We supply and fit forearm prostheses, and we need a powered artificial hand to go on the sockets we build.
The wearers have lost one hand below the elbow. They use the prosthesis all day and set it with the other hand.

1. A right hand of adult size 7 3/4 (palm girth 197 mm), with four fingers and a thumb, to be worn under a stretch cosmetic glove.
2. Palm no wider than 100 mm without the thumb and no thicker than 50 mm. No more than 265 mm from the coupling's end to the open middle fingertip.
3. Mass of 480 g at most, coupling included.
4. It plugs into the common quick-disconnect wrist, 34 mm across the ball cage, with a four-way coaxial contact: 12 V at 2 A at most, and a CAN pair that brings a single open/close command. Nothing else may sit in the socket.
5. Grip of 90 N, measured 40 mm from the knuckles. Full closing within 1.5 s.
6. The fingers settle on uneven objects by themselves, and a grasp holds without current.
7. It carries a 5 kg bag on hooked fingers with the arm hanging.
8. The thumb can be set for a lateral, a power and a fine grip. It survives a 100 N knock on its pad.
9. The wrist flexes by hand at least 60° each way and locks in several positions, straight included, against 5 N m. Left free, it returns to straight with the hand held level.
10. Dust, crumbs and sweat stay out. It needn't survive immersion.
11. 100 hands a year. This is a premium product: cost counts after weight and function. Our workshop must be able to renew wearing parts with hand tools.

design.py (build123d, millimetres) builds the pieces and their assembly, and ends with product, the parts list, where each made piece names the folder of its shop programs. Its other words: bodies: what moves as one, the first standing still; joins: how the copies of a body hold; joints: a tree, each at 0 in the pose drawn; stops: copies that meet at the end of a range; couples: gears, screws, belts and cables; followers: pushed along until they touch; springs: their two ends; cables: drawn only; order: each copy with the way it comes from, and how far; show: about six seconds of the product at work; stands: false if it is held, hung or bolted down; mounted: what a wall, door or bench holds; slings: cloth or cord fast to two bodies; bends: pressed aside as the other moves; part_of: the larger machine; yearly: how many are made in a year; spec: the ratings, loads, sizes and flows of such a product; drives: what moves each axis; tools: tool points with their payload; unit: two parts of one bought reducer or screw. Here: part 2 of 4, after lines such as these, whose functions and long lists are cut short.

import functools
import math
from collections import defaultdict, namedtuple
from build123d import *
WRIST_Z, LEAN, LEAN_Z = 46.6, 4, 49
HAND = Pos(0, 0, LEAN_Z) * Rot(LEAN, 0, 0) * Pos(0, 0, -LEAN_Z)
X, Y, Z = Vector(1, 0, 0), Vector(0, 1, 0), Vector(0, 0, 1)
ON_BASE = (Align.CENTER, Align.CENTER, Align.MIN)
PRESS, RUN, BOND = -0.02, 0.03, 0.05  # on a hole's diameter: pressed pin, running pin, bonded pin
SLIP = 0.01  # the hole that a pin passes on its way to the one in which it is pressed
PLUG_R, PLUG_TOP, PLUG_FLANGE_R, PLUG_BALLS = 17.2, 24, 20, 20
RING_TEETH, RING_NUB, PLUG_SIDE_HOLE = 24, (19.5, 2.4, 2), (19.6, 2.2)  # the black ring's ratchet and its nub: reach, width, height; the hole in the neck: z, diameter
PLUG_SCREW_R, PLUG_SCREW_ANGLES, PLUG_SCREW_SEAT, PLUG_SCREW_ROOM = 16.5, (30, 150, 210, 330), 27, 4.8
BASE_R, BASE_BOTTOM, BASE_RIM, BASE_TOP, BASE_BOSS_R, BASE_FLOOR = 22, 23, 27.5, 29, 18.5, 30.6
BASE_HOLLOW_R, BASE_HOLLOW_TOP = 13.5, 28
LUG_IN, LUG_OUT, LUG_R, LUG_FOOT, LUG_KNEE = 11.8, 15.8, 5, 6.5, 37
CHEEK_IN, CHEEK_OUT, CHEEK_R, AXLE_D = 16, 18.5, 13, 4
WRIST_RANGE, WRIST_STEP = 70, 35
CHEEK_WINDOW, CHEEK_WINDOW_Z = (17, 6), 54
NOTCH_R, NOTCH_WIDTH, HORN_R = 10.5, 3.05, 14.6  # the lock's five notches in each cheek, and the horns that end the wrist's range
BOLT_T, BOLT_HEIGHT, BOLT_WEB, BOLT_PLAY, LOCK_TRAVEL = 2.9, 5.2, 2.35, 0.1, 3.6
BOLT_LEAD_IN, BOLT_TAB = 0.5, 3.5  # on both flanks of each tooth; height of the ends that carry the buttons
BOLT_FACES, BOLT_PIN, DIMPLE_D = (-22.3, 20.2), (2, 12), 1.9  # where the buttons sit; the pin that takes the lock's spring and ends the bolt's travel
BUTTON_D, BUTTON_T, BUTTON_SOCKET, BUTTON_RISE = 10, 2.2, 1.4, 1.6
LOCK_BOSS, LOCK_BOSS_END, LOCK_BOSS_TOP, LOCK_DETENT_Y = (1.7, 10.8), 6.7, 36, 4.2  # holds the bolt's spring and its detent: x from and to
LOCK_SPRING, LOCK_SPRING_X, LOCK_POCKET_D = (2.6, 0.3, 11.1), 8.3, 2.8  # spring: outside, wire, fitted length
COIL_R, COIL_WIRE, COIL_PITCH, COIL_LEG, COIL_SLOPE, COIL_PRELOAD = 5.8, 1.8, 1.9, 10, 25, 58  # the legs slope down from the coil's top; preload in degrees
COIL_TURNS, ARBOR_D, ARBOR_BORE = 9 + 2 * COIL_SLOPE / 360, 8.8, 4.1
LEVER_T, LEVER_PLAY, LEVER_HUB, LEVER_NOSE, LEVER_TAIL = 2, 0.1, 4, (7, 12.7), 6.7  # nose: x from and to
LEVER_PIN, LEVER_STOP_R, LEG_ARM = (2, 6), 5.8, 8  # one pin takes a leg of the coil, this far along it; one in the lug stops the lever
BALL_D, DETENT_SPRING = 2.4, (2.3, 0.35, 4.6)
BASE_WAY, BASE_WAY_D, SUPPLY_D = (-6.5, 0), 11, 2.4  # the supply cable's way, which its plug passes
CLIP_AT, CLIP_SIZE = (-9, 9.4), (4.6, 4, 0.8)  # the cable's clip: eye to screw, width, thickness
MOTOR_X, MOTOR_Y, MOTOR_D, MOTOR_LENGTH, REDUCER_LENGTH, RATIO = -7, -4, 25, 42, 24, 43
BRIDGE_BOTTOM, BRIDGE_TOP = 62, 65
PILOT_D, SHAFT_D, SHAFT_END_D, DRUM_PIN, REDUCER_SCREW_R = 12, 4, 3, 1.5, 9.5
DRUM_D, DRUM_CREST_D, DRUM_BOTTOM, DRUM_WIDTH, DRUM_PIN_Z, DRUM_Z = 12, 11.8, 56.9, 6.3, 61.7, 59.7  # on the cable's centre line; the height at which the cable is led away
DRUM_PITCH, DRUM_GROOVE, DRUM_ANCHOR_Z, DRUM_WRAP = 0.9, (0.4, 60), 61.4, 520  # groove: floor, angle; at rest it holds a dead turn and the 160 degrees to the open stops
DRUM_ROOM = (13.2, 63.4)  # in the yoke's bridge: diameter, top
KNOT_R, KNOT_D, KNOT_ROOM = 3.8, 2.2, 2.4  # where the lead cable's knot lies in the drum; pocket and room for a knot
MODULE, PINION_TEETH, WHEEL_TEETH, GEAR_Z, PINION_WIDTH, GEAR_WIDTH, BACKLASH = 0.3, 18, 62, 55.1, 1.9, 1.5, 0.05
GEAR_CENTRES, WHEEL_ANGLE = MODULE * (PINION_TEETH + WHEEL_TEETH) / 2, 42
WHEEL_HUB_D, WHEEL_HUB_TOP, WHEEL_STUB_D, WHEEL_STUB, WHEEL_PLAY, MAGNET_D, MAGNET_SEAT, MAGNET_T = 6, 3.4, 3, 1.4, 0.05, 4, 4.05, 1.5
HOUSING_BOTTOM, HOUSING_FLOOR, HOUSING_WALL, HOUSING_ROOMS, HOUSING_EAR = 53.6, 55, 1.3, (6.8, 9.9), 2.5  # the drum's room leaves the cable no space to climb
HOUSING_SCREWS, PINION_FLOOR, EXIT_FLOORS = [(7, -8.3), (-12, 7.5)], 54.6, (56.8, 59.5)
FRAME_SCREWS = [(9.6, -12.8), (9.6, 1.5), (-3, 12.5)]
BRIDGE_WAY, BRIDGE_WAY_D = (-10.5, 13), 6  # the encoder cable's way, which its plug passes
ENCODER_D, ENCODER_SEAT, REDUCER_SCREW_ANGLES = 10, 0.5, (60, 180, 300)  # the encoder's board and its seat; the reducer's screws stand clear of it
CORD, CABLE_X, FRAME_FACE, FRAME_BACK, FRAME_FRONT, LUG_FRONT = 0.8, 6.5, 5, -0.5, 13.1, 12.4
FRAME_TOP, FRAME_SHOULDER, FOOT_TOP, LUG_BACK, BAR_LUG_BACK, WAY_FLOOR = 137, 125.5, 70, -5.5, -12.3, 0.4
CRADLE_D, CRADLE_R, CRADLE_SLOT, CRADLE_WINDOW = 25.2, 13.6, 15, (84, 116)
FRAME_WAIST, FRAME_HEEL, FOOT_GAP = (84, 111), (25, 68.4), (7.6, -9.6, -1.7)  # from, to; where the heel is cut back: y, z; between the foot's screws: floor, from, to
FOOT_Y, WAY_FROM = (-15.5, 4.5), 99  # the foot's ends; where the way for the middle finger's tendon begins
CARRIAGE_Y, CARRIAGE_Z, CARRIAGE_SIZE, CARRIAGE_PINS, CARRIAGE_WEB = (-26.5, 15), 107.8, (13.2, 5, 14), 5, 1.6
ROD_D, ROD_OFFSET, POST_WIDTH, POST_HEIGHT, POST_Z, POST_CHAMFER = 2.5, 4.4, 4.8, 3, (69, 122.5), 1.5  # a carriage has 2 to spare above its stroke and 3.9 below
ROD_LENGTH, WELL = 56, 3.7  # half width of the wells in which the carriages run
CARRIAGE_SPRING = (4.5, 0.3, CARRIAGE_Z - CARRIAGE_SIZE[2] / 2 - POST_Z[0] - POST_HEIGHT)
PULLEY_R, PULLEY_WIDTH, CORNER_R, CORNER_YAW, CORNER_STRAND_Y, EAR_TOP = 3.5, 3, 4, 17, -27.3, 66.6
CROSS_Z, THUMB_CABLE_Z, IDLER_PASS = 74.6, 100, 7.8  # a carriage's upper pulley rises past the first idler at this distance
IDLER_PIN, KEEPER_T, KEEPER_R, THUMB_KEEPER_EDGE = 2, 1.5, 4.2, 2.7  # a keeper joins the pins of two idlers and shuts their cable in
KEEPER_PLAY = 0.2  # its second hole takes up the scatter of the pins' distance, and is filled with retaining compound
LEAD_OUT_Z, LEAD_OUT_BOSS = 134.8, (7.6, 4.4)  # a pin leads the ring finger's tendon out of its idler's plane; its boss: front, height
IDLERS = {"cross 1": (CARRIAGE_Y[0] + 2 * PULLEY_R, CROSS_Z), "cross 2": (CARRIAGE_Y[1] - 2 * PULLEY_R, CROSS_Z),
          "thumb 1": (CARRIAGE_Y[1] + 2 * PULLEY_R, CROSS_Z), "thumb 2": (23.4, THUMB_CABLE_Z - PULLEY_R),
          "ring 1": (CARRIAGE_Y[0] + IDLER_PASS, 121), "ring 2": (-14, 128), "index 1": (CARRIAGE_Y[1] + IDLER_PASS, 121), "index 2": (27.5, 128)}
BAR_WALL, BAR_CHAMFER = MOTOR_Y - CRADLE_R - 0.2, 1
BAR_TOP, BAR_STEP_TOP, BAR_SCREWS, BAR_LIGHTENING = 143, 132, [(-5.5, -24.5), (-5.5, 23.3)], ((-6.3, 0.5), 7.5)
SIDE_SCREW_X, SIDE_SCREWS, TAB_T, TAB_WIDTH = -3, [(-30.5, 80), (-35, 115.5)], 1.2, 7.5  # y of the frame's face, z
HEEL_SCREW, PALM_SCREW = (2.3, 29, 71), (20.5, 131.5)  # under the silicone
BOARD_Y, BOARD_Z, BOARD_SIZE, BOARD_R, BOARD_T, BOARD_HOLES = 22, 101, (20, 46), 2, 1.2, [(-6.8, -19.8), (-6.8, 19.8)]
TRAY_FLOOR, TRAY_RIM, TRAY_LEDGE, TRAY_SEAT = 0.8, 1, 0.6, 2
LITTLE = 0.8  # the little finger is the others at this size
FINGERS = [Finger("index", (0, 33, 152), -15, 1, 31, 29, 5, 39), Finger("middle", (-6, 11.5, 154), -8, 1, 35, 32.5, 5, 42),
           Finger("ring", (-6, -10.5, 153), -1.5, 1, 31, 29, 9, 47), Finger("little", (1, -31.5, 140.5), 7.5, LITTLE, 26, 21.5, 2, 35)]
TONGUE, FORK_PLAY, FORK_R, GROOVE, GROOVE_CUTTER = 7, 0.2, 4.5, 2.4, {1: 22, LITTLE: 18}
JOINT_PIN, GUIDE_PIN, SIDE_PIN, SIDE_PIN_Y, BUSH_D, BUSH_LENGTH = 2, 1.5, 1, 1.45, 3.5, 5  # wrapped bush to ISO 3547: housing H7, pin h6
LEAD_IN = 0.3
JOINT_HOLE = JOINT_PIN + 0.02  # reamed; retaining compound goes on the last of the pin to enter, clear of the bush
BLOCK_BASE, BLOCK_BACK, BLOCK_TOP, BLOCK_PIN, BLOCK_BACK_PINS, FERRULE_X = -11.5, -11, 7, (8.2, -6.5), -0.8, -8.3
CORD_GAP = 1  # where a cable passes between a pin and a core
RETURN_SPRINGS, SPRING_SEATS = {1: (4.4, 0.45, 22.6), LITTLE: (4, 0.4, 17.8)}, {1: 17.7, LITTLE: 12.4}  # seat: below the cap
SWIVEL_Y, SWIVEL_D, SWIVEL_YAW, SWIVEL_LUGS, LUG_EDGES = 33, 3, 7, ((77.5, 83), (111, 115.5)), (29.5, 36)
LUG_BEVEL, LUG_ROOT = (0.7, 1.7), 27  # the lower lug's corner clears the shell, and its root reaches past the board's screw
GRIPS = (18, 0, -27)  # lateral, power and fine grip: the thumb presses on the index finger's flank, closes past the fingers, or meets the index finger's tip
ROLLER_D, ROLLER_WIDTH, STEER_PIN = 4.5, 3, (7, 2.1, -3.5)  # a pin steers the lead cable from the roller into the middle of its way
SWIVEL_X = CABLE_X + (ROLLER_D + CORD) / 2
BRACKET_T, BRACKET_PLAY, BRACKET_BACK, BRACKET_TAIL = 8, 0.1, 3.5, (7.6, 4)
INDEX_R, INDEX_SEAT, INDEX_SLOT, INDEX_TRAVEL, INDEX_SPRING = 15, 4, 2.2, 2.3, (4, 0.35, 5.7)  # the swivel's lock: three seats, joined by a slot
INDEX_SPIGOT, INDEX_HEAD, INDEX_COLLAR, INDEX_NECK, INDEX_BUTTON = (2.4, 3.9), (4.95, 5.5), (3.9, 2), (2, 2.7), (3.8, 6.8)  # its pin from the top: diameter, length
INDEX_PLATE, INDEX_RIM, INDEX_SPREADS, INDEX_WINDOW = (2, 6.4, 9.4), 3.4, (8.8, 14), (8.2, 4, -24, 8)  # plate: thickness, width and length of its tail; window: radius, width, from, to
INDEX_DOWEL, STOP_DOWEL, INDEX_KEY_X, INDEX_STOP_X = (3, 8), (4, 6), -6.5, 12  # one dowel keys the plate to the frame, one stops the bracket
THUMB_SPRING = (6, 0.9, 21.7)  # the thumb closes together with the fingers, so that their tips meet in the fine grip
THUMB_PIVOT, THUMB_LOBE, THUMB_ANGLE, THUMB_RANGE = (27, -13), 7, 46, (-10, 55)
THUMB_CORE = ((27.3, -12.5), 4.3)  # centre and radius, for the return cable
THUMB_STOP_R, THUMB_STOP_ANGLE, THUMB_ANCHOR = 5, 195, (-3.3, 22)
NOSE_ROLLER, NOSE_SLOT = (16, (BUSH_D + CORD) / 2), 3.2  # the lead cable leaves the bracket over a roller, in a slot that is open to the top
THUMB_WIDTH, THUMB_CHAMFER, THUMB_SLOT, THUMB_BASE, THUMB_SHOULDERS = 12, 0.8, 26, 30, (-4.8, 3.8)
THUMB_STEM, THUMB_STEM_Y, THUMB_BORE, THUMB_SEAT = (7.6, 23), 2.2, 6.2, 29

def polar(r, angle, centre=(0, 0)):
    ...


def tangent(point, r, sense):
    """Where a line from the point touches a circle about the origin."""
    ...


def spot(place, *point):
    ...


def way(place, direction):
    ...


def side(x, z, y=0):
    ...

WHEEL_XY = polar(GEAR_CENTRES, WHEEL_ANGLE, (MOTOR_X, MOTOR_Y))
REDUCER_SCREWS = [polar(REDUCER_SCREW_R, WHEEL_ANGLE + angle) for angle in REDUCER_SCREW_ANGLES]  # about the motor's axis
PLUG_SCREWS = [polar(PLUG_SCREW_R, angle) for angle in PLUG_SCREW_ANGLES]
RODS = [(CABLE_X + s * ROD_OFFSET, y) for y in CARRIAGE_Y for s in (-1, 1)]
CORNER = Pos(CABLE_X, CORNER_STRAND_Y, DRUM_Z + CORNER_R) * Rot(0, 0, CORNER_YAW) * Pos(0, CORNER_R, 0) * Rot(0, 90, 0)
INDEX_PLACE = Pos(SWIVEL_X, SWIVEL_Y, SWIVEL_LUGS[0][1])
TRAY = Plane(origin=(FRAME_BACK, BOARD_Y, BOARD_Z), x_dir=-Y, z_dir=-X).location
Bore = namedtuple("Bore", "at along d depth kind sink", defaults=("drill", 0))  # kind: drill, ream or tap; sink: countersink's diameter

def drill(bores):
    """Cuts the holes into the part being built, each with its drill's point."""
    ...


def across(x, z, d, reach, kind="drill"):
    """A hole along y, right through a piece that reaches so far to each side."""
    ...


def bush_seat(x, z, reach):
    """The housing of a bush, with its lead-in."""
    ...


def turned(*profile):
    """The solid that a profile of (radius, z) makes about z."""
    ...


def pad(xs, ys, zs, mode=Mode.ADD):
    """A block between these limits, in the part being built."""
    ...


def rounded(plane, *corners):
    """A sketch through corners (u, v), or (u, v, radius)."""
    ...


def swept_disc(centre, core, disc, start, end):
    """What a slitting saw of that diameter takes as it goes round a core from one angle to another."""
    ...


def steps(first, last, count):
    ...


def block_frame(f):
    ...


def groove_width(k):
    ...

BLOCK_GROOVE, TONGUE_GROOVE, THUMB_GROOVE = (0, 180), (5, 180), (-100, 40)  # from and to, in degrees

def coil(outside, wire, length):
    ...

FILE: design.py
def make_short_return_spring():
    return coil(*RETURN_SPRINGS[LITTLE])


def make_carriage_spring():
    return coil(*CARRIAGE_SPRING)


def make_thumb_spring():
    return coil(*THUMB_SPRING)


def make_index_spring():
    return coil(*INDEX_SPRING)


def make_lock_spring():
    return coil(*LOCK_SPRING)


def make_detent_spring():
    return coil(*DETENT_SPRING)


# ---------------------------------------------------------------- thumb
INDEX_FACE = SWIVEL_LUGS[0][1] + INDEX_PLATE[0] - THUMB_CABLE_Z
BRACKET_LOW, BRACKET_HIGH = INDEX_FACE + BRACKET_PLAY, SWIVEL_LUGS[1][0] - THUMB_CABLE_Z
INDEX_ANGLES, NOSE_Y = [SWIVEL_YAW + grip for grip in GRIPS], STEER_PIN[1] - (GUIDE_PIN + CORD) / 2
INDEX_STOP = tuple(spot(Rot(0, 0, INDEX_ANGLES[-1]), INDEX_STOP_X, -(BRACKET_T + STOP_DOWEL[0]) / 2, 0))[:2]
INDEX_BORE = Bore(side(INDEX_R, BRACKET_LOW), Z, 5 + RUN, 10.3, "ream", 5 + 2 * LEAD_IN)  # its point seats the spring and ends the pin's travel
RETURN_ANCHOR = (THUMB_PIVOT[0], THUMB_CORE[0][1] - THUMB_CORE[1] - CORD_GAP - GUIDE_PIN / 2)
STOP_SLOT = [THUMB_STOP_ANGLE - THUMB_ANGLE + angle for angle in THUMB_RANGE]
BRACKET_CROSS_HOLES = [bush_seat(*THUMB_PIVOT, BRACKET_T / 2), across(*RETURN_ANCHOR, GUIDE_PIN + BOND, BRACKET_T / 2 + 0.5)]
BRACKET_HOLES = [Bore(side(0, BRACKET_HIGH), -Z, SWIVEL_D + RUN, BRACKET_HIGH - BRACKET_LOW + 1, "ream", SWIVEL_D + 2 * LEAD_IN),
                 Bore(Vector(*STEER_PIN[:2], BRACKET_HIGH), -Z, GUIDE_PIN + BOND, BRACKET_HIGH - STEER_PIN[2]), INDEX_BORE, across(*NOSE_ROLLER, IDLER_PIN + PRESS, BRACKET_T / 2 + 0.5, "ream")]
INDEX_PLATE_HOLES = [Bore(Vector(*at, INDEX_PLATE[0]), -Z, d, INDEX_PLATE[0] + 0.5, "ream") for at, d in (
    ((0, 0), SWIVEL_D + RUN), ((INDEX_KEY_X, 0), INDEX_DOWEL[0] + RUN), (INDEX_STOP, STOP_DOWEL[0] + PRESS), *((polar(INDEX_R, angle), INDEX_SEAT) for angle in INDEX_ANGLES))]
THUMB_PINS = [(0, 0), polar(THUMB_STOP_R, THUMB_STOP_ANGLE)]
THUMB_CROSS_HOLES = [across(*at, JOINT_HOLE, THUMB_WIDTH / 2 + 0.5, "ream") for at in (*THUMB_PINS, THUMB_ANCHOR)]
THUMB_HOLES = [Bore(side(0, THUMB_BASE + THUMB_STEM[1], THUMB_STEM_Y), -Z, THUMB_BORE, THUMB_BASE + THUMB_STEM[1] - THUMB_SEAT), Bore(side(0, THUMB_SEAT + 1, THUMB_STEM_Y), -Z, 2.5, 5)]


def make_thumb_bracket():
    """Swivels on the frame, and is locked by its sprung pin in one of the index plate's three seats."""
    with BuildPart() as part:
        with BuildSketch(Plane.XZ):
            with BuildLine():
                lobe = [polar(THUMB_LOBE, angle, THUMB_PIVOT) for angle in (250, 0, 85)]
                ThreePointArc(*lobe)
                tail, tail_top = -BRACKET_TAIL[0], BRACKET_LOW + BRACKET_TAIL[1]
                Polyline(lobe[2], (21.3, -5), (19.5, 4.5), (4, BRACKET_HIGH), (-BRACKET_BACK, BRACKET_HIGH),
                         (-BRACKET_BACK, tail_top), (tail, tail_top), (tail, BRACKET_LOW), (INDEX_R + INDEX_RIM + 0.5, BRACKET_LOW), lobe[0])
            make_face()
            for corner in ((21.3, -5), (-BRACKET_BACK, tail_top)):
                fillet(vertices().sort_by_distance((*corner, 0))[0], 1.7)
            SlotOverall(2 * NOSE_ROLLER[0] - 4, ROLLER_WIDTH + 0.4, mode=Mode.SUBTRACT)  # room for the lead cable and the roller that turns it
            with Locations((7.2, -8.6)):
                RectangleRounded(7.4, 7.6, 2, mode=Mode.SUBTRACT)
            SlotArc(Edge.make_circle(THUMB_STOP_R, Plane(THUMB_PIVOT), *STOP_SLOT), JOINT_PIN + 0.2, mode=Mode.SUBTRACT)
        extrude(amount=BRACKET_T / 2, both=True)
        with BuildSketch(Plane.XY.offset(-ROLLER_WIDTH / 2 - 0.2)):
            SlotCenterPoint((NOSE_ROLLER[0] + 5, NOSE_Y), (NOSE_ROLLER[0] - BUSH_D + 1, NOSE_Y), NOSE_SLOT)
        extrude(amount=BRACKET_HIGH, mode=Mode.SUBTRACT)
        extrude(swept_disc(*THUMB_CORE, GROOVE_CUTTER[LITTLE], *THUMB_GROOVE), amount=groove_width(LITTLE) / 2, both=True, mode=Mode.SUBTRACT)
        drill(BRACKET_CROSS_HOLES + BRACKET_HOLES)
    return part.part


def make_index_plate():
    """Hardened and greased. The pin's collar stands in a seat with straight walls, and only its neck passes the slot. A knock of 100 N on the thumb's pad puts 430 N on the collar, or 540 N on the stop."""
    thickness, width, tail = INDEX_PLATE
    first, last = INDEX_ANGLES[0] + INDEX_SPREADS[0], math.degrees(math.atan2(*INDEX_STOP[::-1])) - INDEX_SPREADS[1]
    with BuildPart() as part:
        with BuildSketch():
            with BuildLine():
                rim = [polar(INDEX_R + INDEX_RIM, angle) for angle in (first, (first + last) / 2, last)]
                ThreePointArc(*rim)
                Polyline(rim[2], (-2, -width / 2), (-tail, -width / 2), (-tail, width / 2), (1, width / 2), rim[0])
            make_face()
            fillet(vertices(), 3)
            SlotArc(Edge.make_circle(INDEX_R, Plane.XY, INDEX_ANGLES[-1], INDEX_ANGLES[0]), INDEX_SLOT, mode=Mode.SUBTRACT)
            SlotArc(Edge.make_circle(INDEX_WINDOW[0], Plane.XY, *INDEX_WINDOW[2:]), INDEX_WINDOW[1], mode=Mode.SUBTRACT)
        extrude(amount=thickness)
        drill(INDEX_PLATE_HOLES)
    return part.part


def make_index_pin():
    """Hardened. Pressed through the silicone under the ball of the thumb, it frees the swivel; let go, it drops into the next seat."""
    (spigot, top), (head, height), (collar, low), (neck, gap), (button, length) = ((d / 2, h) for d, h in (INDEX_SPIGOT, INDEX_HEAD, INDEX_COLLAR, INDEX_NECK, INDEX_BUTTON))
    end = -low - gap - length
    return turned((0, height + top), (spigot, height + top), (spigot, height), (head - 0.2, height), (head, height - 0.2), (head, 0), (collar, 0), (collar, LEAD_IN - low), (collar - LEAD_IN, -low),
                  (neck, -low), (neck, -low - gap), (button, -low - gap), (button, end + 0.6), (button - 0.6, end), (0, end))


def make_thumb_base():
    with BuildPart() as part:
        with BuildSketch(Plane.XZ):
            with BuildLine():
                shoulders = [(x, THUMB_BASE) for x in THUMB_SHOULDERS]
                back, front = (tangent(at, THUMB_LOBE, s) for at, s in zip(shoulders, (1, -1)))
                ThreePointArc(back, (0, -THUMB_LOBE), front)
                Polyline(front, *shoulders[::-1], back)
            make_face()
        extrude(amount=THUMB_WIDTH / 2, both=True)
        chamfer([edge for face in part.faces().filter_by(Axis.Y) for edge in face.edges() if edge.center().Z < THUMB_BASE], THUMB_CHAMFER)
        pad((-9, 9), (-BRACKET_T / 2 - BRACKET_PLAY, BRACKET_T / 2 + BRACKET_PLAY), (-9, THUMB_SLOT), Mode.SUBTRACT)
        with Locations((0, THUMB_STEM_Y, THUMB_BASE)):
            Box(THUMB_STEM[0], THUMB_STEM[0], THUMB_STEM[1], align=ON_BASE)
        drill(THUMB_CROSS_HOLES + THUMB_HOLES)
    return part.part


# ---------------------------------------------------------------- frame and differential
RAIL_Y = spot(INDEX_PLACE * Rot(0, 0, INDEX_ANGLES[0]), -BRACKET_TAIL[0], -BRACKET_T / 2, 0).Y  # the bracket's tail stops on this rail
CRADLE_Y = (MOTOR_Y - CRADLE_R, MOTOR_Y + CRADLE_R)
LEAD_OUT = Vector(CABLE_X - (GUIDE_PIN + CORD) / 2, MOTOR_Y - CRADLE_SLOT / 2, LEAD_OUT_Z)  # where the pin leaves its boss
FRAME_FACE_HOLES = [Bore(Vector(FRAME_FACE, *PALM_SCREW), -X, 2, 6.4, "tap")]
FRAME_BACK_HOLES = [Bore(spot(TRAY, *hole, 0), X, 2, 6.4, "tap") for hole in BOARD_HOLES]
FRAME_HOLES = [*(Bore(Vector(FRAME_FACE, *at), -X, IDLER_PIN + PRESS, 6, "ream") for at in IDLERS.values()),
               *(Bore(Vector(x, y, FRAME_SHOULDER), -Z, ROD_D + SLIP, POST_HEIGHT + 1, "ream", ROD_D + 2 * LEAD_IN if x > FRAME_FACE or y < MOTOR_Y else 0) for x, y in RODS),  # one lies too near the floor of its way for a lead-in
               *(Bore(Vector(x, y, BRIDGE_TOP), Z, ROD_D + PRESS, 8, "ream") for x, y in RODS),
               Bore(Vector(CABLE_X, CORNER_STRAND_Y - 0.8, POST_Z[0]), Z, 2.6, POST_HEIGHT + 1),
               Bore(Vector(SWIVEL_X, SWIVEL_Y, SWIVEL_LUGS[1][1]), -Z, SWIVEL_D + SLIP, 5.5, "ream", SWIVEL_D + 2 * LEAD_IN), Bore(INDEX_PLACE.position, -Z, SWIVEL_D + PRESS, 6.5, "ream"),
               Bore(Vector(SWIVEL_X + INDEX_KEY_X, SWIVEL_Y, SWIVEL_LUGS[0][0]), Z, INDEX_DOWEL[0] + PRESS, 6, "ream"), Bore(Vector(LEAD_OUT.X, CRADLE_Y[0], LEAD_OUT_Z), Y, GUIDE_PIN + BOND, 7),
               *(Bore(Vector(x, y, BRIDGE_TOP), Z, 2.5, 6, "tap") for x, y in FRAME_SCREWS),
               *(Bore(Vector(x, y, z), -Z, 2.5, 9, "tap") for (x, y), z in zip(BAR_SCREWS, (FRAME_SHOULDER, FRAME_TOP))),
               *(Bore(Vector(SIDE_SCREW_X, y, z), Y, 2, 5, "tap") for y, z in SIDE_SCREWS), Bore(Vector(*HEEL_SCREW), -Y, 2, 4.6, "tap")]


def make_frame():
    (little, thumb), (low, high), post, edge, (waist_from, waist_to) = CARRIAGE_Y, SWIVEL_LUGS, POST_WIDTH / 2, LUG_EDGES[1], FRAME_WAIST
    bevel = (edge - LUG_BEVEL[0], low[0]), (edge, low[0] + LUG_BEVEL[1])
    with BuildPart() as part:
        with Locations((MOTOR_X, MOTOR_Y, BRIDGE_TOP)):  # cradle for motor and reducer, open at the back between its two hoops
            Cylinder(CRADLE_R, FRAME_TOP - BRIDGE_TOP, align=ON_BASE)
        pad((MOTOR_X, FRAME_FACE), CRADLE_Y, (BRIDGE_TOP, FRAME_TOP))
        pad((-25, FRAME_BACK), (-20, 12), CRADLE_WINDOW, Mode.SUBTRACT)
        pad((FRAME_FACE, 10), (-20, 12), (60, 140), Mode.SUBTRACT)
        plate = rounded(Plane.YZ.offset(FRAME_BACK), (CRADLE_Y[0], BRIDGE_TOP), (FRAME_HEEL[0], BRIDGE_TOP), (*FRAME_HEEL, 1.7), (HEEL_SCREW[1], FRAME_HEEL[1]),
                        (HEEL_SCREW[1], low[0], 1.6), *bevel, (edge, low[1]), (RAIL_Y, low[1], 1.6),
                        (RAIL_Y, high[0], 1.7), (edge, high[0]), (edge, high[1]), (31.5, high[1], 1.7), (31.5, FRAME_TOP), (CRADLE_Y[0], FRAME_TOP), (CRADLE_Y[0], FRAME_SHOULDER),
                        (little + WELL, FRAME_SHOULDER), (little + WELL, waist_to), (CRADLE_Y[0], waist_to, 3.2), (CRADLE_Y[0], waist_from, 3.2), (little + WELL, waist_from), (little + WELL, POST_Z[0]), (CRADLE_Y[0], POST_Z[0], 1.7))
        extrude(plate, amount=FRAME_FACE - FRAME_BACK)
        with BuildSketch(Plane.YZ.offset(FRAME_BACK)), Locations((thumb, (POST_Z[0] + POST_HEIGHT + POST_Z[1]) / 2)):
            RectangleRounded(2 * WELL, POST_Z[1] - POST_Z[0] - POST_HEIGHT, 1.55)
        extrude(amount=10, mode=Mode.SUBTRACT)
        for z in POST_Z:  # posts for the guide rods
            pad((FRAME_BACK, FRAME_FACE), (little - post, CRADLE_Y[0]), (z, z + POST_HEIGHT))
            for y in CARRIAGE_Y:
                pad((FRAME_BACK, FRAME_FRONT), (y - post, y + post), (z, z + POST_HEIGHT))
        chamfer(part.edges().filter_by(Axis.Z).sort_by_distance((FRAME_FRONT, little - post, POST_Z[0]))[0], POST_CHAMFER)  # clears the palm shell
        extrude(rounded(Plane.YZ.offset(FRAME_BACK), (LUG_ROOT, low[0]), *bevel, (edge, low[1]), (LUG_ROOT, low[1])), amount=LUG_FRONT - FRAME_BACK)
        pad((FRAME_BACK, LUG_FRONT), LUG_EDGES, high)
        pad((FRAME_FACE, LEAD_OUT_BOSS[0]), (CRADLE_Y[0], LEAD_OUT.Y), (FRAME_TOP - LEAD_OUT_BOSS[1], FRAME_TOP))
        way_out = rounded(Plane.YZ.offset(WAY_FLOOR), (9.8, WAY_FROM, 1.3), (thumb - post, WAY_FROM, 1.3), (thumb - post, FRAME_SHOULDER), (17.5, FRAME_SHOULDER, 1.3), (17.5, 140), (9.8, 140))
        extrude(way_out, amount=FRAME_FACE, mode=Mode.SUBTRACT)  # way for the middle finger's tendon and for the rear rod
        pad((0, FRAME_FACE), (MOTOR_Y - CRADLE_SLOT / 2, MOTOR_Y + CRADLE_SLOT / 2), (FOOT_TOP, 140), Mode.SUBTRACT)
        pad((FRAME_FACE - 1, LUG_FRONT), FOOT_Y, (BRIDGE_TOP, FOOT_TOP))  # feet on the yoke
        pad((FRAME_FACE, FOOT_GAP[0]), (FOOT_Y[1], FRAME_HEEL[0]), (BRIDGE_TOP, FOOT_TOP))  # a rib leads the thumb's load from the heel into the foot
        pad((FOOT_GAP[0], LUG_FRONT), FOOT_GAP[1:], (BRIDGE_TOP, FOOT_TOP), Mode.SUBTRACT)
        pad((LUG_BACK, FRAME_BACK), (CRADLE_Y[1] - 1, 15.2), (BRIDGE_TOP, FOOT_TOP))
        for y, z in SIDE_SCREWS:  # lugs for the shells
            pad((LUG_BACK, FRAME_BACK), (y, CRADLE_Y[0] + 0.5), (z - 2.5, z + 2.5))
        pad((BAR_LUG_BACK, FRAME_BACK), (-27.5, CRADLE_Y[0] + 1.5), (CRADLE_WINDOW[1], FRAME_SHOULDER))  # lugs for the knuckle bar
        pad((BAR_LUG_BACK, FRAME_BACK), (20.7, 26.3), (129, FRAME_TOP))
        with Locations((MOTOR_X, MOTOR_Y, 100)):
            Cylinder(CRADLE_D / 2, 80, mode=Mode.SUBTRACT)
        drill(FRAME_FACE_HOLES + FRAME_BACK_HOLES + FRAME_HOLES)
    return part.part


def seat_height(f):
    return f.knuckle[2] + BLOCK_BASE * f.k


def bar_underside(f):
    return FRAME_TOP if f.k == 1 else FRAME_SHOULDER


BAR_HOLES = [*(Bore(Vector(*f.knuckle[:2], bar_underside(f)), Z, 2.7, 7, sink=5.7) for f in FINGERS),
             *(Bore(Vector(x, y, z), Z, 2.7, 7) for (x, y), z in zip(BAR_SCREWS, (FRAME_SHOULDER, FRAME_TOP))), Bore(Vector(*BAR_LIGHTENING[0], FRAME_TOP), Z, BAR_LIGHTENING[1], 7)]


def make_knuckle_bar():
    with BuildPart() as part:
        extrude(rounded(Plane.XY.offset(FRAME_TOP), (-12, -21.3), (-0.7, -21.3), (-0.7, 12, 20), (6.6, 36.5, 1.5), (-4, 39.8, 1.5), (-7.6, 27, 3.5), (-12, 26.5, 2)), amount=BAR_TOP - FRAME_TOP)
        pad((-12, -0.7), (-21.3, BAR_WALL), (FRAME_SHOULDER, FRAME_TOP))
        chamfer(part.edges().filter_by(Axis.X).group_by(Axis.Z)[0].sort_by(Axis.Y)[-1], BAR_CHAMFER)  # clears the frame's corner
        extrude(rounded(Plane.XY.offset(FRAME_SHOULDER), (-12, -21.3), (-12, -27.5, 2), (-4.1, -27.5, 2), (-2.5, -36.9, 1.5), (6, -35.4, 1.5), (4.5, -26.5, 3), (-0.7, -21.3)), amount=BAR_STEP_TOP - FRAME_SHOULDER)
        for f in FINGERS:  # each seat turns its finger toward the middle of the palm
            with Locations(block_frame(f) * Pos(0, 0, BLOCK_BASE * f.k)):
                Box(26, TONGUE * f.k + 0.05, 4, align=ON_BASE, mode=Mode.SUBTRACT)
        drill(BAR_HOLES)
    return part.part


CARRIAGE_PIN_HOLES = [Bore(Vector(CARRIAGE_SIZE[0] / 2, 0, s * CARRIAGE_PINS), -X, JOINT_PIN + SLIP, CARRIAGE_SIZE[0] + 0.5, "ream") for s in (-1, 1)]
CARRIAGE_ROD_HOLES = [Bore(Vector(s * ROD_OFFSET, 0, CARRIAGE_SIZE[2] / 2), -Z, ROD_D + play, CARRIAGE_SIZE[2] + 0.5, "ream") for s, play in ((-1, RUN), (1, 0.1))]  # one rod guides, the other stops it turning


def make_carriage():
    with BuildPart() as part:
        Box(*CARRIAGE_SIZE)
        fillet(part.edges().filter_by(Axis.X), 0.8)
        for s in (-1, 1):
            pad((-PULLEY_WIDTH / 2 - 0.05, PULLEY_WIDTH / 2 + 0.05), (-4, 4), (s * CARRIAGE_WEB / 2, s * 9), Mode.SUBTRACT)
        drill(CARRIAGE_PIN_HOLES + CARRIAGE_ROD_HOLES)
    return part.part


def keeper_holes(pair):
    (a, b), (c, d) = IDLERS[pair + " 1"], IDLERS[pair + " 2"]
    return [Bore(Vector(0, 0, KEEPER_T), -Z, IDLER_PIN + PRESS, KEEPER_T + 0.5, "ream"), Bore(Vector(c - a, d - b, KEEPER_T), -Z, IDLER_PIN + KEEPER_PLAY, KEEPER_T + 0.5)]


def keeper(pair, edge=KEEPER_R + 1):
    """Pressed on the pin of one idler and bonded on the other, like the link of a chain; it may be cut back beside the second."""
    holes = keeper_holes(pair)
    x, y, _ = holes[1].at
    with BuildPart() as part:
        with BuildSketch():
            SlotCenterPoint((x / 2, y / 2), (x, y), 2 * KEEPER_R)
            split(bisect_by=Plane.YZ.offset(x + edge), keep=Keep.BOTTOM)
        extrude(amount=KEEPER_T)
        drill(holes)
    return part.part


def make_finger_keeper():
    return keeper("ring")


def make_cross_keeper():
    return keeper("cross")


def make_thumb_keeper():
    return keeper("thumb", THUMB_KEEPER_EDGE)


TRAY_HOLES = [Bore(Vector(*at, TRAY_SEAT), -Z, 2.2, TRAY_SEAT + 0.2) for at in BOARD_HOLES]


def make_board_tray():
    w, h = BOARD_SIZE
    with BuildPart() as part:
        with BuildSketch():
            RectangleRounded(w + 2 * TRAY_RIM + 0.4, h + 2 * TRAY_RIM + 0.4, BOARD_R + TRAY_RIM + 0.2)
        extrude(amount=TRAY_SEAT + BOARD_T)
        with BuildSketch(Plane.XY.offset(TRAY_SEAT)):
            RectangleRounded(w + 0.4, h + 0.4, BOARD_R + 0.2)
        extrude(amount=5, mode=Mode.SUBTRACT)
        (x, y), a, b = BOARD_HOLES[1], w / 2 - TRAY_LEDGE, h / 2 - TRAY_LEDGE
        well = rounded(Plane.XY.offset(TRAY_FLOOR), (a, -b, 2), (a, b, 2), (x + 2.6, b, 2), (x + 2.6, y - 2.6, 2), (-a, y - 2.6, 2), (-a, 2.6 - y, 2), (x + 2.6, 2.6 - y, 2), (x + 2.6, -b, 2))
        extrude(well, amount=5, mode=Mode.SUBTRACT)
        drill(TRAY_HOLES)
    return part.part


def make_motor_board():
    with BuildPart() as part:
        with BuildSketch():
            RectangleRounded(*BOARD_SIZE, BOARD_R)
            with Locations(*BOARD_HOLES):
                Circle(1.1, mode=Mode.SUBTRACT)
        extrude(amount=BOARD_T)
    return part.part


# ---------------------------------------------------------------- drum, encoder gears and their housing
DRUM_ANCHOR = DRUM_ANCHOR_Z - DRUM_BOTTOM
DRUM_HOLES = [across(0, DRUM_PIN_Z - DRUM_BOTTOM, DRUM_PIN, DRUM_D / 2),  # cross pin, under the dead turn; pocket and way for the cable's knot
              Bore(side(-KNOT_R, 0), Z, KNOT_D, DRUM_ANCHOR + 0.6), Bore(side(-DRUM_D / 2, DRUM_ANCHOR), X, 1.1, DRUM_D / 2 - KNOT_R)]


def make_drum():
    """Winds the lead cable in one layer, down a helical groove from its anchor: a dead turn, 2.8 turns of stroke, and 0.6 that take up 23 mm of slack as the cables bed in."""
    root, bore, crest, (floor, angle) = (DRUM_D - CORD) / 2, SHAFT_D / 2 + 0.01, DRUM_CREST_D / 2, DRUM_GROOVE
    over = crest + 0.05
    mouth = floor / 2 + (over - root) * math.tan(math.radians(angle / 2))
    with BuildPart(mode=Mode.PRIVATE) as turn:
        with BuildLine() as path:
            Helix(DRUM_PITCH, DRUM_PITCH, root)
        sweep(rounded(Plane.XZ, (root, -floor / 2), (over, -mouth), (over, mouth), (root, floor / 2)), path.line, is_frenet=True)
    with BuildPart() as part:
        add(turned((bore, 0), (crest, 0), (crest, DRUM_WIDTH), (bore, DRUM_WIDTH)))
        for i in range(-math.ceil(DRUM_ANCHOR / DRUM_PITCH) - 1, math.ceil((DRUM_WIDTH - DRUM_ANCHOR) / DRUM_PITCH) + 1):
            add(Pos(0, 0, DRUM_ANCHOR + i * DRUM_PITCH) * Rot(0, 0, 180) * turn.part, mode=Mode.SUBTRACT)
        drill(DRUM_HOLES)
    return part.part


def gear_outline(teeth):
    """Involute teeth of 20 degrees, one of them centred on x."""
    pitch, angle = MODULE * teeth / 2, math.radians(20)
    base, root, tip = pitch * math.cos(angle), pitch - 1.25 * MODULE, pitch + MODULE
    involute = lambda r: math.tan(a := math.acos(min(base / r, 1))) - a
    half = lambda r: math.degrees((math.pi * MODULE / 2 - BACKLASH) / (2 * pitch) + involute(pitch) - involute(r))
    with BuildSketch() as sketch:
        with BuildLine():
            for middle in steps(0, 360, teeth)[:-1]:
                rise, fall = ([polar(r, middle + s * half(r)) for r in (root, pitch, tip)] for s in (-1, 1))
                ThreePointArc(*rise)
                Line(rise[2], fall[2])
                ThreePointArc(*fall)
                Line(fall[0], polar(root, middle + 360 / teeth - half(root)))
        make_face()
    return sketch.sketch


def make_pinion():
    with BuildPart() as part:
        extrude(gear_outline(PINION_TEETH), amount=PINION_WIDTH)
        Hole((SHAFT_END_D + PRESS) / 2)
    return part.part


def make_encoder_wheel():
    """Turns 290 degrees from the open stops to a full grasp, and carries the encoder's magnet; the rest of its turn follows the slack that the drum takes up."""
    with BuildPart() as part:
        extrude(gear_outline(WHEEL_TEETH), amount=GEAR_WIDTH)
        Cylinder(WHEEL_HUB_D / 2, WHEEL_HUB_TOP, align=ON_BASE)
        with Locations((0, 0, -WHEEL_STUB)):
            Cylinder((WHEEL_STUB_D - WHEEL_PLAY) / 2, WHEEL_STUB, align=ON_BASE)
        with Locations((0, 0, WHEEL_HUB_TOP - MAGNET_T)):
            Cylinder(MAGNET_SEAT / 2, 2, align=ON_BASE, mode=Mode.SUBTRACT)
    return part.part


CORD_EXIT, ENCODER_EXIT = (Pos(0.9, -9.4) * Rot(0, 0, CORNER_YAW), Pos(*polar(10, 138, WHEEL_XY)) * Rot(0, 0, 48))


HOUSING_HOLES = [Bore(Vector(*WHEEL_XY, HOUSING_FLOOR), -Z, WHEEL_STUB_D, 3, "ream"), *(Bore(Vector(*at, BRIDGE_BOTTOM), -Z, 2.2, HOUSING_EAR + 0.1) for at in HOUSING_SCREWS)]

def make_end_housing():
    centres = [(MOTOR_X, MOTOR_Y), WHEEL_XY]
    radii = [room + HOUSING_WALL for room in HOUSING_ROOMS]
    spread = 90 + math.degrees(math.asin((radii[1] - radii[0]) / GEAR_CENTRES))
    with BuildPart() as part:
        with BuildSketch(Plane.XY.offset(HOUSING_BOTTOM)):
            with BuildLine():
                small, large = ([polar(r, WHEEL_ANGLE + a, c) for a in (-spread, end, spread)] for c, r, end in zip(centres, radii, (180, 0)))
                ThreePointArc(*small)
                ThreePointArc(*large)
                Line(small[0], large[0])
                Line(small[2], large[2])
            make_face()
        extrude(amount=BRIDGE_BOTTOM - HOUSING_BOTTOM)
        with BuildSketch(Plane.XY.offset(BRIDGE_BOTTOM - HOUSING_EAR)):
            for at, inward in zip(HOUSING_SCREWS, (90, -90)):
                SlotCenterPoint(polar(1.5, WHEEL_ANGLE + inward, at), at, 4.6)
        extrude(amount=HOUSING_EAR)
        with BuildSketch(Plane.XY.offset(HOUSING_FLOOR)):
            for centre, room in zip(centres, HOUSING_ROOMS):
                with Locations(centre):
                    Circle(room)
        extrude(amount=10, mode=Mode.SUBTRACT)
        with Locations((MOTOR_X, MOTOR_Y, PINION_FLOOR)):  # room under the pinion
            Cylinder(4.3, 1, align=ON_BASE, mode=Mode.SUBTRACT)
        for floor, place, length in zip(EXIT_FLOORS, (CORD_EXIT, ENCODER_EXIT), (12, 6)):
            with Locations(Pos(0, 0, floor) * place):
                Box(3.2, length, 6, align=ON_BASE, mode=Mode.SUBTRACT)
        drill(HOUSING_HOLES)
    return part.part


# ---------------------------------------------------------------- wrist
LOCK_Z, LOCK_ANGLES = WRIST_Z - NOTCH_R - BOLT_HEIGHT / 2, range(-90 - WRIST_RANGE, -89 + WRIST_RANGE, WRIST_STEP)
BOLT_PIN_Y = BOLT_PIN[0] / 2 - LUG_IN
LOCK_BOSS_Y = BOLT_PIN_Y + BOLT_PIN[0] / 2 + LOCK_TRAVEL
COIL_Y, LEVER_Y = COIL_TURNS * COIL_PITCH / 2, LUG_IN - LEVER_PLAY - LEVER_T
ARBOR_LENGTH = 2 * (LEVER_Y - LEVER_PLAY)
LEG = Rot(0, COIL_SLOPE, 0)  # the leg on the thumb side lies along this x, a radius over the axle
OTHER_LEG = Rot(0, 0, 180) * LEG
LEG_PIN = spot(LEG, LEG_ARM, 0, COIL_R + (COIL_WIRE + LEVER_PIN[0]) / 2)
YOKE_BRIDGE_HOLES = [*(Bore(Vector(MOTOR_X + x, MOTOR_Y + y, BRIDGE_BOTTOM), Z, 2.2, 4, sink=4.6) for x, y in REDUCER_SCREWS), *(Bore(Vector(*at, BRIDGE_BOTTOM), Z, 2.7, 4, sink=5.7) for at in FRAME_SCREWS),
                     *(Bore(Vector(*at, BRIDGE_BOTTOM), Z, 2, 4, "tap") for at in HOUSING_SCREWS), Bore(Vector(*BRIDGE_WAY, BRIDGE_BOTTOM), Z, BRIDGE_WAY_D, 4)]
YOKE_EAR_HOLE = Bore(spot(CORNER, 0, 0, -PULLEY_WIDTH / 2), way(CORNER, -Z), IDLER_PIN + PRESS, 6, "ream")
YOKE_CHEEK_HOLES = [Bore(side(0, WRIST_Z, -CHEEK_OUT), Y, AXLE_D + RUN, 2 * CHEEK_OUT + 0.5, "ream", AXLE_D + 2 * LEAD_IN), Bore(side(3.6, DRUM_Z, -CHEEK_OUT), Y, 3, 3)]


def make_wrist_yoke():
    """Carries frame and reducer; its cheeks turn on the wrist axle, and both have the five notches of the lock."""
    with BuildPart() as part:
        bridge = rounded(Plane.XY.offset(BRIDGE_BOTTOM), (CHEEK_R, -CHEEK_OUT), (CHEEK_R, CHEEK_OUT), (-CHEEK_R, CHEEK_OUT), (-19.7, 2, 12), (-19.7, -9, 8), (-CHEEK_R, -CHEEK_OUT))
        extrude(bridge, amount=BRIDGE_TOP - BRIDGE_BOTTOM)
        with BuildSketch(Plane.XZ.offset(CHEEK_IN), Plane.XZ.offset(-CHEEK_OUT)):
            with BuildLine():
                axis, horn_top = (0, WRIST_Z), math.degrees(math.acos(CHEEK_R / HORN_R))
                rim = [polar(CHEEK_R, angle, axis) for angle in (LOCK_ANGLES[0], -90, LOCK_ANGLES[-1])]
                horn = [polar(HORN_R, angle, axis) for angle in (LOCK_ANGLES[-1], 0, horn_top)]
                other = [(-x, z) for x, z in horn]
                for arc in (rim, horn, other):
                    ThreePointArc(*arc)
                Line(rim[0], other[0])
                Line(rim[2], horn[0])
                Polyline(horn[2], (CHEEK_R, BRIDGE_BOTTOM), (-CHEEK_R, BRIDGE_BOTTOM), other[2])
            make_face()
            for angle in LOCK_ANGLES:
                SlotCenterPoint(polar(CHEEK_R, angle, axis), polar(NOTCH_R, angle, axis), NOTCH_WIDTH, mode=Mode.SUBTRACT)
            with Locations((0, CHEEK_WINDOW_Z)):
                SlotOverall(*CHEEK_WINDOW, mode=Mode.SUBTRACT)
        extrude(amount=CHEEK_OUT - CHEEK_IN)
        face, back = ([tuple(spot(CORNER, 0, v, -PULLEY_WIDTH / 2 - depth))[:2] for v in (-2.7, CORNER_R)] for depth in (0, 4.8))
        extrude(rounded(Plane.XY.offset(BRIDGE_BOTTOM), face[0], face[1], (face[1][0] - 0.2, -CHEEK_OUT), (back[1][0] - 0.6, -CHEEK_OUT), (*back[0], 1.5)), amount=EAR_TOP - BRIDGE_BOTTOM)  # ear for the corner pulley
        with Locations((MOTOR_X, MOTOR_Y, BRIDGE_TOP)):
            Cylinder(PILOT_D / 2 + 0.02, 8, mode=Mode.SUBTRACT)
        with Locations((MOTOR_X, MOTOR_Y, BRIDGE_BOTTOM)):
            Cylinder(DRUM_ROOM[0] / 2, DRUM_ROOM[1] - BRIDGE_BOTTOM, align=ON_BASE, mode=Mode.SUBTRACT)
        with Locations((*WHEEL_XY, BRIDGE_BOTTOM)):
            Cylinder(ENCODER_D / 2 + 0.05, 2 * ENCODER_SEAT, mode=Mode.SUBTRACT)
        drill([*YOKE_BRIDGE_HOLES, YOKE_EAR_HOLE, *YOKE_CHEEK_HOLES])
    return part.part


def leaning(bore):
    return bore._replace(at=spot(HAND, *bore.at), along=way(HAND, bore.along))


BASE_AXLE_HOLE = Bore(side(0, WRIST_Z, -LUG_OUT), Y, AXLE_D + RUN, 2 * LUG_OUT + 0.5, "ream")
BASE_STOP_HOLES = [Bore(side(0, WRIST_Z - LEVER_STOP_R, s * LUG_OUT), -s * Y, LEVER_PIN[0] + PRESS, LUG_OUT - LUG_IN + 0.5, "ream") for s in (-1, 1)]
AXLE_SCREW = side(LUG_R, WRIST_Z, (LUG_IN + LUG_OUT) / 2)  # holds the axle, which slides out to let the drum's housing off
LOCK_WINDOW = BOLT_T + 0.05, BOLT_HEIGHT + 2 * BOLT_PLAY
BASE_WINDOW_HOLE = Bore(side(0, LOCK_Z, -LUG_OUT), Y, 2.9, 2 * LUG_OUT + 0.5)  # for the broach
BASE_HOLES = [leaning(bore) for bore in (*BASE_STOP_HOLES, Bore(side(LOCK_BOSS[1], LOCK_Z, LOCK_DETENT_Y), -X, 2.5, 10), Bore(side(LOCK_BOSS[1], LOCK_Z, LOCK_DETENT_Y), -X, 3, 4.8, "tap"),
                                         Bore(side(LOCK_SPRING_X, LOCK_Z, LOCK_BOSS_Y), Y, LOCK_POCKET_D, LOCK_SPRING[2] - LOCK_TRAVEL - 0.05), Bore(AXLE_SCREW + X * 0.3, -X, 2, 4.3, "tap"),
                                         Bore(Vector(*BASE_WAY, BASE_FLOOR), -Z, BASE_WAY_D, 4, sink=BASE_WAY_D + 1),
                                         Bore(Vector(CLIP_AT[0] + CLIP_SIZE[0], CLIP_AT[1], BASE_FLOOR), -Z, 2, 4.5, "tap"))]
BASE_SCREW_HOLES = [Bore(Vector(*at, PLUG_SCREW_SEAT), -Z, 2.7, 4) for at in PLUG_SCREWS]
BASE_PROFILE = [(0, BASE_HOLLOW_TOP), (BASE_HOLLOW_R, BASE_HOLLOW_TOP), (BASE_HOLLOW_R, PLUG_TOP), (PLUG_FLANGE_R + 0.05, PLUG_TOP), (PLUG_FLANGE_R + 0.05, BASE_BOTTOM), (BASE_R - 0.4, BASE_BOTTOM),
                (BASE_R, BASE_BOTTOM + 0.4), (BASE_R, BASE_RIM), (BASE_R + 1, BASE_RIM), (BASE_R + 1, BASE_TOP), (BASE_BOSS_R, BASE_TOP), (BASE_BOSS_R, 54), (0, 54)]


def make_wrist_base():
    with BuildPart() as part:
        add(turned(*BASE_PROFILE))
        split(bisect_by=Plane(HAND * Pos(0, 0, BASE_FLOOR)), keep=Keep.BOTTOM)
        with BuildSketch(*(Plane(HAND * Plane.XZ.offset(y).location) for y in (LUG_IN, -LUG_OUT))):
            with BuildLine():
                crown = [polar(LUG_R, angle, (0, WRIST_Z)) for angle in (8, 90, 172)]
                ThreePointArc(*crown)
                Polyline(crown[2], (-LUG_FOOT, LUG_KNEE), (-LUG_FOOT, BASE_FLOOR - 0.2), (LUG_FOOT, BASE_FLOOR - 0.2), (LUG_FOOT, LUG_KNEE), crown[0])
            make_face()
        extrude(amount=LUG_OUT - LUG_IN)
        with Locations(HAND * Pos(LOCK_BOSS[0], LOCK_BOSS_Y, BASE_FLOOR - 0.2)):
            Box(LOCK_BOSS[1] - LOCK_BOSS[0], LOCK_BOSS_END - LOCK_BOSS_Y, LOCK_BOSS_TOP - BASE_FLOOR + 0.2, align=Align.MIN)
        with Locations(*((*at, PLUG_SCREW_SEAT) for at in PLUG_SCREWS)):
            Cylinder(PLUG_SCREW_ROOM / 2, 8, align=ON_BASE, mode=Mode.SUBTRACT)
        drill([leaning(BASE_AXLE_HOLE), *BASE_HOLES, *BASE_SCREW_HOLES])
        with Locations(HAND * Pos(0, 0, LOCK_Z)):  # windows for the bolt
            Box(LOCK_WINDOW[0], 2 * LUG_OUT + 1, LOCK_WINDOW[1], mode=Mode.SUBTRACT)
    return part.part


BOLT_HOLES = [Bore(Vector(BOLT_PIN_Y, 0, BOLT_T), -Z, BOLT_PIN[0] + BOND, BOLT_T + 0.5), *(Bore(Vector(LOCK_DETENT_Y - shift, 0, BOLT_T), -Z, 1, 1, sink=DIMPLE_D) for shift in (0, LOCK_TRAVEL))]
BOLT_TEETH = (-CHEEK_OUT - 0.1, CHEEK_IN - 0.1)  # their leading edges


def make_lock_bolt():
    """Hardened and greased; it stands in a notch of each cheek. Pushed from the little-finger side it frees the wrist, and the detent parks it.
    Pushed off the detent from the thumb side, it is held against the cheeks by its spring, and snaps into the next notch that comes by."""
    low, high, web, tab = -BOLT_HEIGHT / 2, BOLT_HEIGHT / 2, BOLT_WEB - BOLT_HEIGHT / 2, BOLT_HEIGHT / 2 - BOLT_TAB
    (near, far), first, last = BOLT_FACES, BOLT_FACES[0] - BUTTON_SOCKET, BOLT_FACES[1] + BUTTON_SOCKET
    gaps = [corner for edge, back in zip(BOLT_TEETH, (near, CHEEK_IN - 0.4 - LOCK_TRAVEL)) for corner in ((back, high), (back, web, 0.5), (edge, web, 0.5), (edge, high))]
    with BuildPart() as part:
        extrude(rounded(Plane.XY, (first, high), *gaps, (last, high), (last, tab), (far - 0.5, tab, 0.3), (far - 0.5, low), (near + 0.5, low), (near + 0.5, tab, 0.3), (first, tab)), amount=BOLT_T)
        for face, inward in ((0, 1), (BOLT_T, -1)):
            with BuildSketch(Plane.XY.offset(face)) as mouths:
                for edge in BOLT_TEETH:
                    SlotCenterPoint((edge - 0.5, high), (edge - 0.5, web + 0.5), 1 + 2 * BOLT_LEAD_IN)
            extrude(amount=inward * (BOLT_LEAD_IN + 0.05), taper=45, mode=Mode.SUBTRACT)
        drill(BOLT_HOLES)
    return part.part


def make_lock_button():
    """Lies just under the bellows, through which it is pressed."""
    r = BUTTON_D / 2
    with BuildPart() as part:
        add(turned((0, 0), (r, 0), (r, BUTTON_T - 0.9), (r - 1.2, BUTTON_T), (0, BUTTON_T)))
        with Locations((0, -BUTTON_RISE)):
            Box(BOLT_T + 0.2, BOLT_TAB + 0.2, 2 * BUTTON_SOCKET, mode=Mode.SUBTRACT)
    return part.part


def make_wrist_spring():
    """Centres the free wrist through its two levers, so that flexing either way winds it tighter. Its preload of 0.32 N m carries the hand; at the stops it gives 0.71 N m."""
    with BuildPart() as part:
        with BuildLine() as path:
            add(Plane((0, -COIL_Y, 0), x_dir=way(OTHER_LEG, Z), z_dir=Y).location * Edge.make_helix(COIL_PITCH, 2 * COIL_Y, COIL_R))
            for leg in (OTHER_LEG, LEG):
                Line(spot(leg, 0, COIL_Y, COIL_R), spot(leg, COIL_LEG, COIL_Y, COIL_R))
        with BuildSketch(LEG * Plane.YZ.offset(COIL_LEG).location), Locations((COIL_Y, COIL_R)):
            Circle(COIL_WIRE / 2)
        sweep(path=path.wire(), is_frenet=True)
    return part.part


def make_spring_arbor():
    """Carries the wrist's spring and keeps its levers apart."""
    bore, half = ARBOR_BORE / 2, ARBOR_LENGTH / 2
    return turned((bore, -half), (ARBOR_D / 2, -half), (ARBOR_D / 2, half - LEAD_IN), (ARBOR_D / 2 - LEAD_IN, half), (bore, half))


LEVER_HOLES = [Bore(Vector(*at, LEVER_T), -Z, d, LEVER_T + 0.5, "ream") for at, d in (((0, 0), AXLE_D + RUN), ((LEG_PIN.X, LEG_PIN.Z), LEVER_PIN[0] + PRESS))]


def make_centring_lever():
    """The spring holds its tail on a pin of the base and its nose under the hand. As the wrist flexes, the hand takes one lever along and leaves the other on its pin."""
    (near, far), top, hub, stop = LEVER_NOSE, HOUSING_BOTTOM - WRIST_Z, LEVER_HUB, -LEVER_PIN[0] / 2
    with BuildPart() as part:
        extrude(rounded(Plane.XY, (stop, -LEVER_TAIL, 0.4), (-hub, 1.4 - LEVER_TAIL, 1.5), (-hub, hub - 1, hub), (near, top), (far, top, 1), (far, 1.4, 2),
                        (hub, -0.4, 0.6), (hub, -hub, 3), (stop, -hub, 0.6)), amount=LEVER_T)
        drill(LEVER_HOLES)
    return part.part


# ---------------------------------------------------------------- bought parts
def dowel(d, length):
    return turned((0, 0), (0.4 * d, 0), (d / 2, 0.1 * d), (d / 2, length - 0.1 * d), (0.4 * d, length), (0, length))


def socketed(body, top, key, depth):
    with BuildPart() as part:
        add(body)
        with BuildSketch(Plane.XY.offset(top)):
            RegularPolygon(key / 2, 6, major_radius=False)
        extrude(amount=-depth, mode=Mode.SUBTRACT)
    return part.part


def cap_screw(d, length):
    head, key = {2: (1.9, 1.5), 2.5: (2.25, 2)}[d]
    return socketed(turned((0, -length), (0.38 * d, -length), (d / 2, 0.12 * d - length), (d / 2, 0), (head, 0), (head, 0.9 * d), (head - 0.08 * d, d), (0, d)), d, key, 0.55 * d)


def sunk_screw(d, length):
    return socketed(turned((0, -length), (0.4 * d, -length), (d / 2, 0.1 * d - length), (d / 2, -0.62 * d), (1.12 * d, 0), (0, 0)), 0, {2: 1.3, 2.5: 1.5}[d], 0.44 * d)


def set_screw(d, length):
    return socketed(turned((0, -length), (0.38 * d, -length), (d / 2, 0.12 * d - length), (d / 2, 0), (0, 0)), 0, {2: 0.9, 3: 1.5}[d], 1.17)


def sleeve(bore, outside, length):
    half = [(bore / 2 + 0.015, length / 2), (outside / 2 - 0.15, length / 2), (outside / 2, length / 2 - 0.4)]
    return turned(*half, *((x, -z) for x, z in reversed(half)))


def pulley(r):
    """A needle roller bearing with a groove in its outer ring; r is on the cable's centre line."""
    w = PULLEY_WIDTH / 2
    half = [(1, w), (1.9, w), (1.9, w - 0.6), (r - 0.9, w - 0.6), (r - 0.9, w - 0.3), (r + 0.5, w - 0.3), (r + 0.5, 0.9), (r - CORD / 2 - 0.02, 0.4)]
    return turned(*half, *((x, -z) for x, z in reversed(half)))


def ball(d):
    with BuildPart() as part:
        Sphere(d / 2)
    return part.part


def make_cable_clip():
    """Its eye lies along y, its tab toward x."""
    (reach, width, t), r = CLIP_SIZE, SUPPLY_D / 2
    with BuildPart() as part:
        with BuildSketch(Plane.XZ):
            with Locations((0, r + t)):
                Circle(r + t)
            Rectangle(reach + 2.2, t, align=Align.MIN)
            with Locations((0, r + t)):
                Circle(r, mode=Mode.SUBTRACT)
        extrude(amount=width / 2, both=True)
        with Locations((reach, 0, t)):
            Hole(1.1)
    return part.part


def make_plug_body():
    with BuildPart() as part:
        add(turned((12.5, 0), (17, 0), (17, 0.9), (15.2, 0.9), (15.2, 9.4), (PLUG_R, 9.4), (PLUG_R, 11), (16.3, 11.3), (16.3, 15), (18, 15), (18, 18), (17.2, 18.6), (17.2, 20.8),
                   (PLUG_FLANGE_R, 20.8), (PLUG_FLANGE_R, PLUG_TOP), (8, PLUG_TOP), (8, 22), (14, 22), (14, 2), (12.5, 2)))
        with Locations(*((*at, PLUG_TOP) for at in PLUG_SCREWS)):
            Hole(1.25, 4)
        drill([Bore(side(PLUG_R, PLUG_SIDE_HOLE[0]), -X, PLUG_SIDE_HOLE[1], 2)])
    return part.part


def make_plug_ring():
    reach, width, height = RING_NUB
    with BuildPart() as part:
        add(turned((16.3, 12.3), (18.7, 12.3), (19, 12.7), (19, 14.6), (18.7, 15), (16.3, 15)))
        with Locations((0, 0, 16.5)), PolarLocations(18.5, RING_TEETH):
            Cylinder(2, 3, rotation=(0, 90, 0), mode=Mode.SUBTRACT)
        pad((-width / 2, width / 2), (18, reach), (12.4, 12.4 + height))
    return part.part


def make_ball_cage():
    with BuildPart() as part:
        add(turned((15.2, 1.9), (PLUG_R, 1.9), (PLUG_R, 9.4), (15.2, 9.4)))
        with BuildSketch(Plane.YZ.offset(15.7), mode=Mode.PRIVATE) as window, Locations((0, 8.4)):
            SlotOverall(6, 2.7, rotation=90)
        slot = extrude(window.sketch, amount=3, mode=Mode.PRIVATE)
        with PolarLocations(0, PLUG_BALLS):
            add(slot, mode=Mode.SUBTRACT)
        with Locations((0, 0, 6.9)), PolarLocations(16.45, PLUG_BALLS):
            Sphere(1.2, rotation=(0, 90, 0))
    return part.part


def make_coaxial_contact():
    return turned((3, 4), (6.5, 4), (6.5, 20.5), (9.5, 20.5), (9.5, 22), (8, 22), (8, PLUG_TOP), (6.9, PLUG_TOP), (5, 17), (0, 17), (0, 15), (3, 15))


def make_reducer():
    r = MOTOR_D / 2
    with BuildPart() as part:
        add(turned((SHAFT_D / 2 + 0.02, -1.5), (PILOT_D / 2, -1.5), (PILOT_D / 2, 0), (r - 0.4, 0), (r, 0.4), (r, REDUCER_LENGTH - 0.3), (r - 0.3, REDUCER_LENGTH), (1.55, REDUCER_LENGTH),
                   (1.55, 20.5), (9.5, 20.5), (9.5, 5.5), (SHAFT_D / 2 + 0.02, 5.5)))
        with Locations(*REDUCER_SCREWS):
            Hole(1, 4.2)
    return part.part


def make_reducer_output():
    with BuildPart() as part:
        end, r = GEAR_Z - 0.1 - BRIDGE_TOP, SHAFT_END_D / 2
        add(turned((0, end), (r - 0.2, end), (r, end + 0.2), (r, end + PINION_WIDTH), (SHAFT_D / 2, end + PINION_WIDTH), (SHAFT_D / 2, 5.6), (9, 5.6), (9, 12), (0, 12)))
        drill([across(0, DRUM_PIN_Z - BRIDGE_TOP, DRUM_PIN + PRESS / 2, SHAFT_D)])
    return part.part


def make_reducer_input():
    return turned((0, 12.3), (8, 12.3), (8, 17), (4, 17), (4, 20.3), (1.5, 20.3), (1.5, 14), (0, 14))


TERMINALS = [(8.5, 2.6), (8.5, -2.6)]


def make_motor():
    r = MOTOR_D / 2
    with BuildPart() as part:
        add(turned((1.52, 0), (r - 0.3, 0), (r, 0.3), (r, MOTOR_LENGTH - 7), (r - 0.6, MOTOR_LENGTH - 7), (r - 0.6, MOTOR_LENGTH - 0.5), (r - 1.1, MOTOR_LENGTH), (0, MOTOR_LENGTH),
                   (0, MOTOR_LENGTH - 1), (1.52, MOTOR_LENGTH - 1), (1.52, 36), (8.3, 36), (8.3, 3), (1.52, 3)))
        with Locations(*((*at, MOTOR_LENGTH) for at in TERMINALS)):
            Box(0.6, 1.8, 2, align=ON_BASE)
    return part.part


def make_motor_rotor():
    return turned((0, -10), (1.5, -10), (1.5, 3.2), (8, 3.2), (8, 31), (3, 31), (3, 35.8), (1.5, 35.8), (1.5, MOTOR_LENGTH - 1.2), (0, MOTOR_LENGTH - 1.2))


def make_encoder():
    with BuildPart() as part:
        add(turned((0, 0), (ENCODER_D / 2, 0), (ENCODER_D / 2, -0.8), (0, -0.8)))
        pad((-2, 2), (-2.5, 2.5), (-2.5, -0.8))
    return part.part


def make_magnet():
    r = MAGNET_D / 2
    return turned((0, 0), (r - 0.15, 0), (r, 0.15), (r, MAGNET_T - 0.15), (r - 0.15, MAGNET_T), (0, MAGNET_T))


def connector(width, depth, height):
    """A keyed header with its plug in it, which leaves toward -y."""
    with BuildPart() as part:
        pad((-width / 2, width / 2), (-depth / 2, depth / 2), (0, height))
        pad((1 - width / 2, width / 2 - 1), (-depth / 2 - 2, 0), (0.5, height - 0.6))
    return part.part


# ---------------------------------------------------------------- where each copy sits, what holds it, and the order of assembly
places, bodies, joins, springs = defaultdict(list), {"base": []}, [], []
ALONG_Y, ALONG_X, FLIPPED = Rot(-90, 0, 0), Rot(0, 90, 0), Rot(180, 0, 0)


def world(place, *point):
    return [round(v, 3) for v in spot(HAND * place, *point)]


def heading(place, direction):
    return [round(v, 5) for v in way(HAND * place, direction)]


def put(piece, place, body="hand", frame=HAND, **held):
    """Places a copy, with its joins, and gives its name."""
    places[piece].append(frame * place)
    name = f"{piece}-{len(places[piece])}"
    bodies.setdefault(body, []).append(name)
    joins.extend([name, other, how] for how, other in held.items())
    return name


def step(copies, direction=None, travel=30, place=Pos()):
    """A step of assembly: copies come from a direction of that place."""
    copies = [copies] if isinstance(copies, str) else list(copies)
    return {"put": copies, "from": heading(place, direction), "travel": travel} if direction else {"put": copies}


def group(name, steps, direction, travel, place=Pos()):
    return [{"group": name, "steps": steps}, step("@" + name, direction, travel, place)]


def pin(piece, place, at, length, body, **held):
    """A pin along y, centred in the piece that holds it."""
    return put(piece, place * Pos(side(*at, -length / 2)) * ALONG_Y, body, **held)
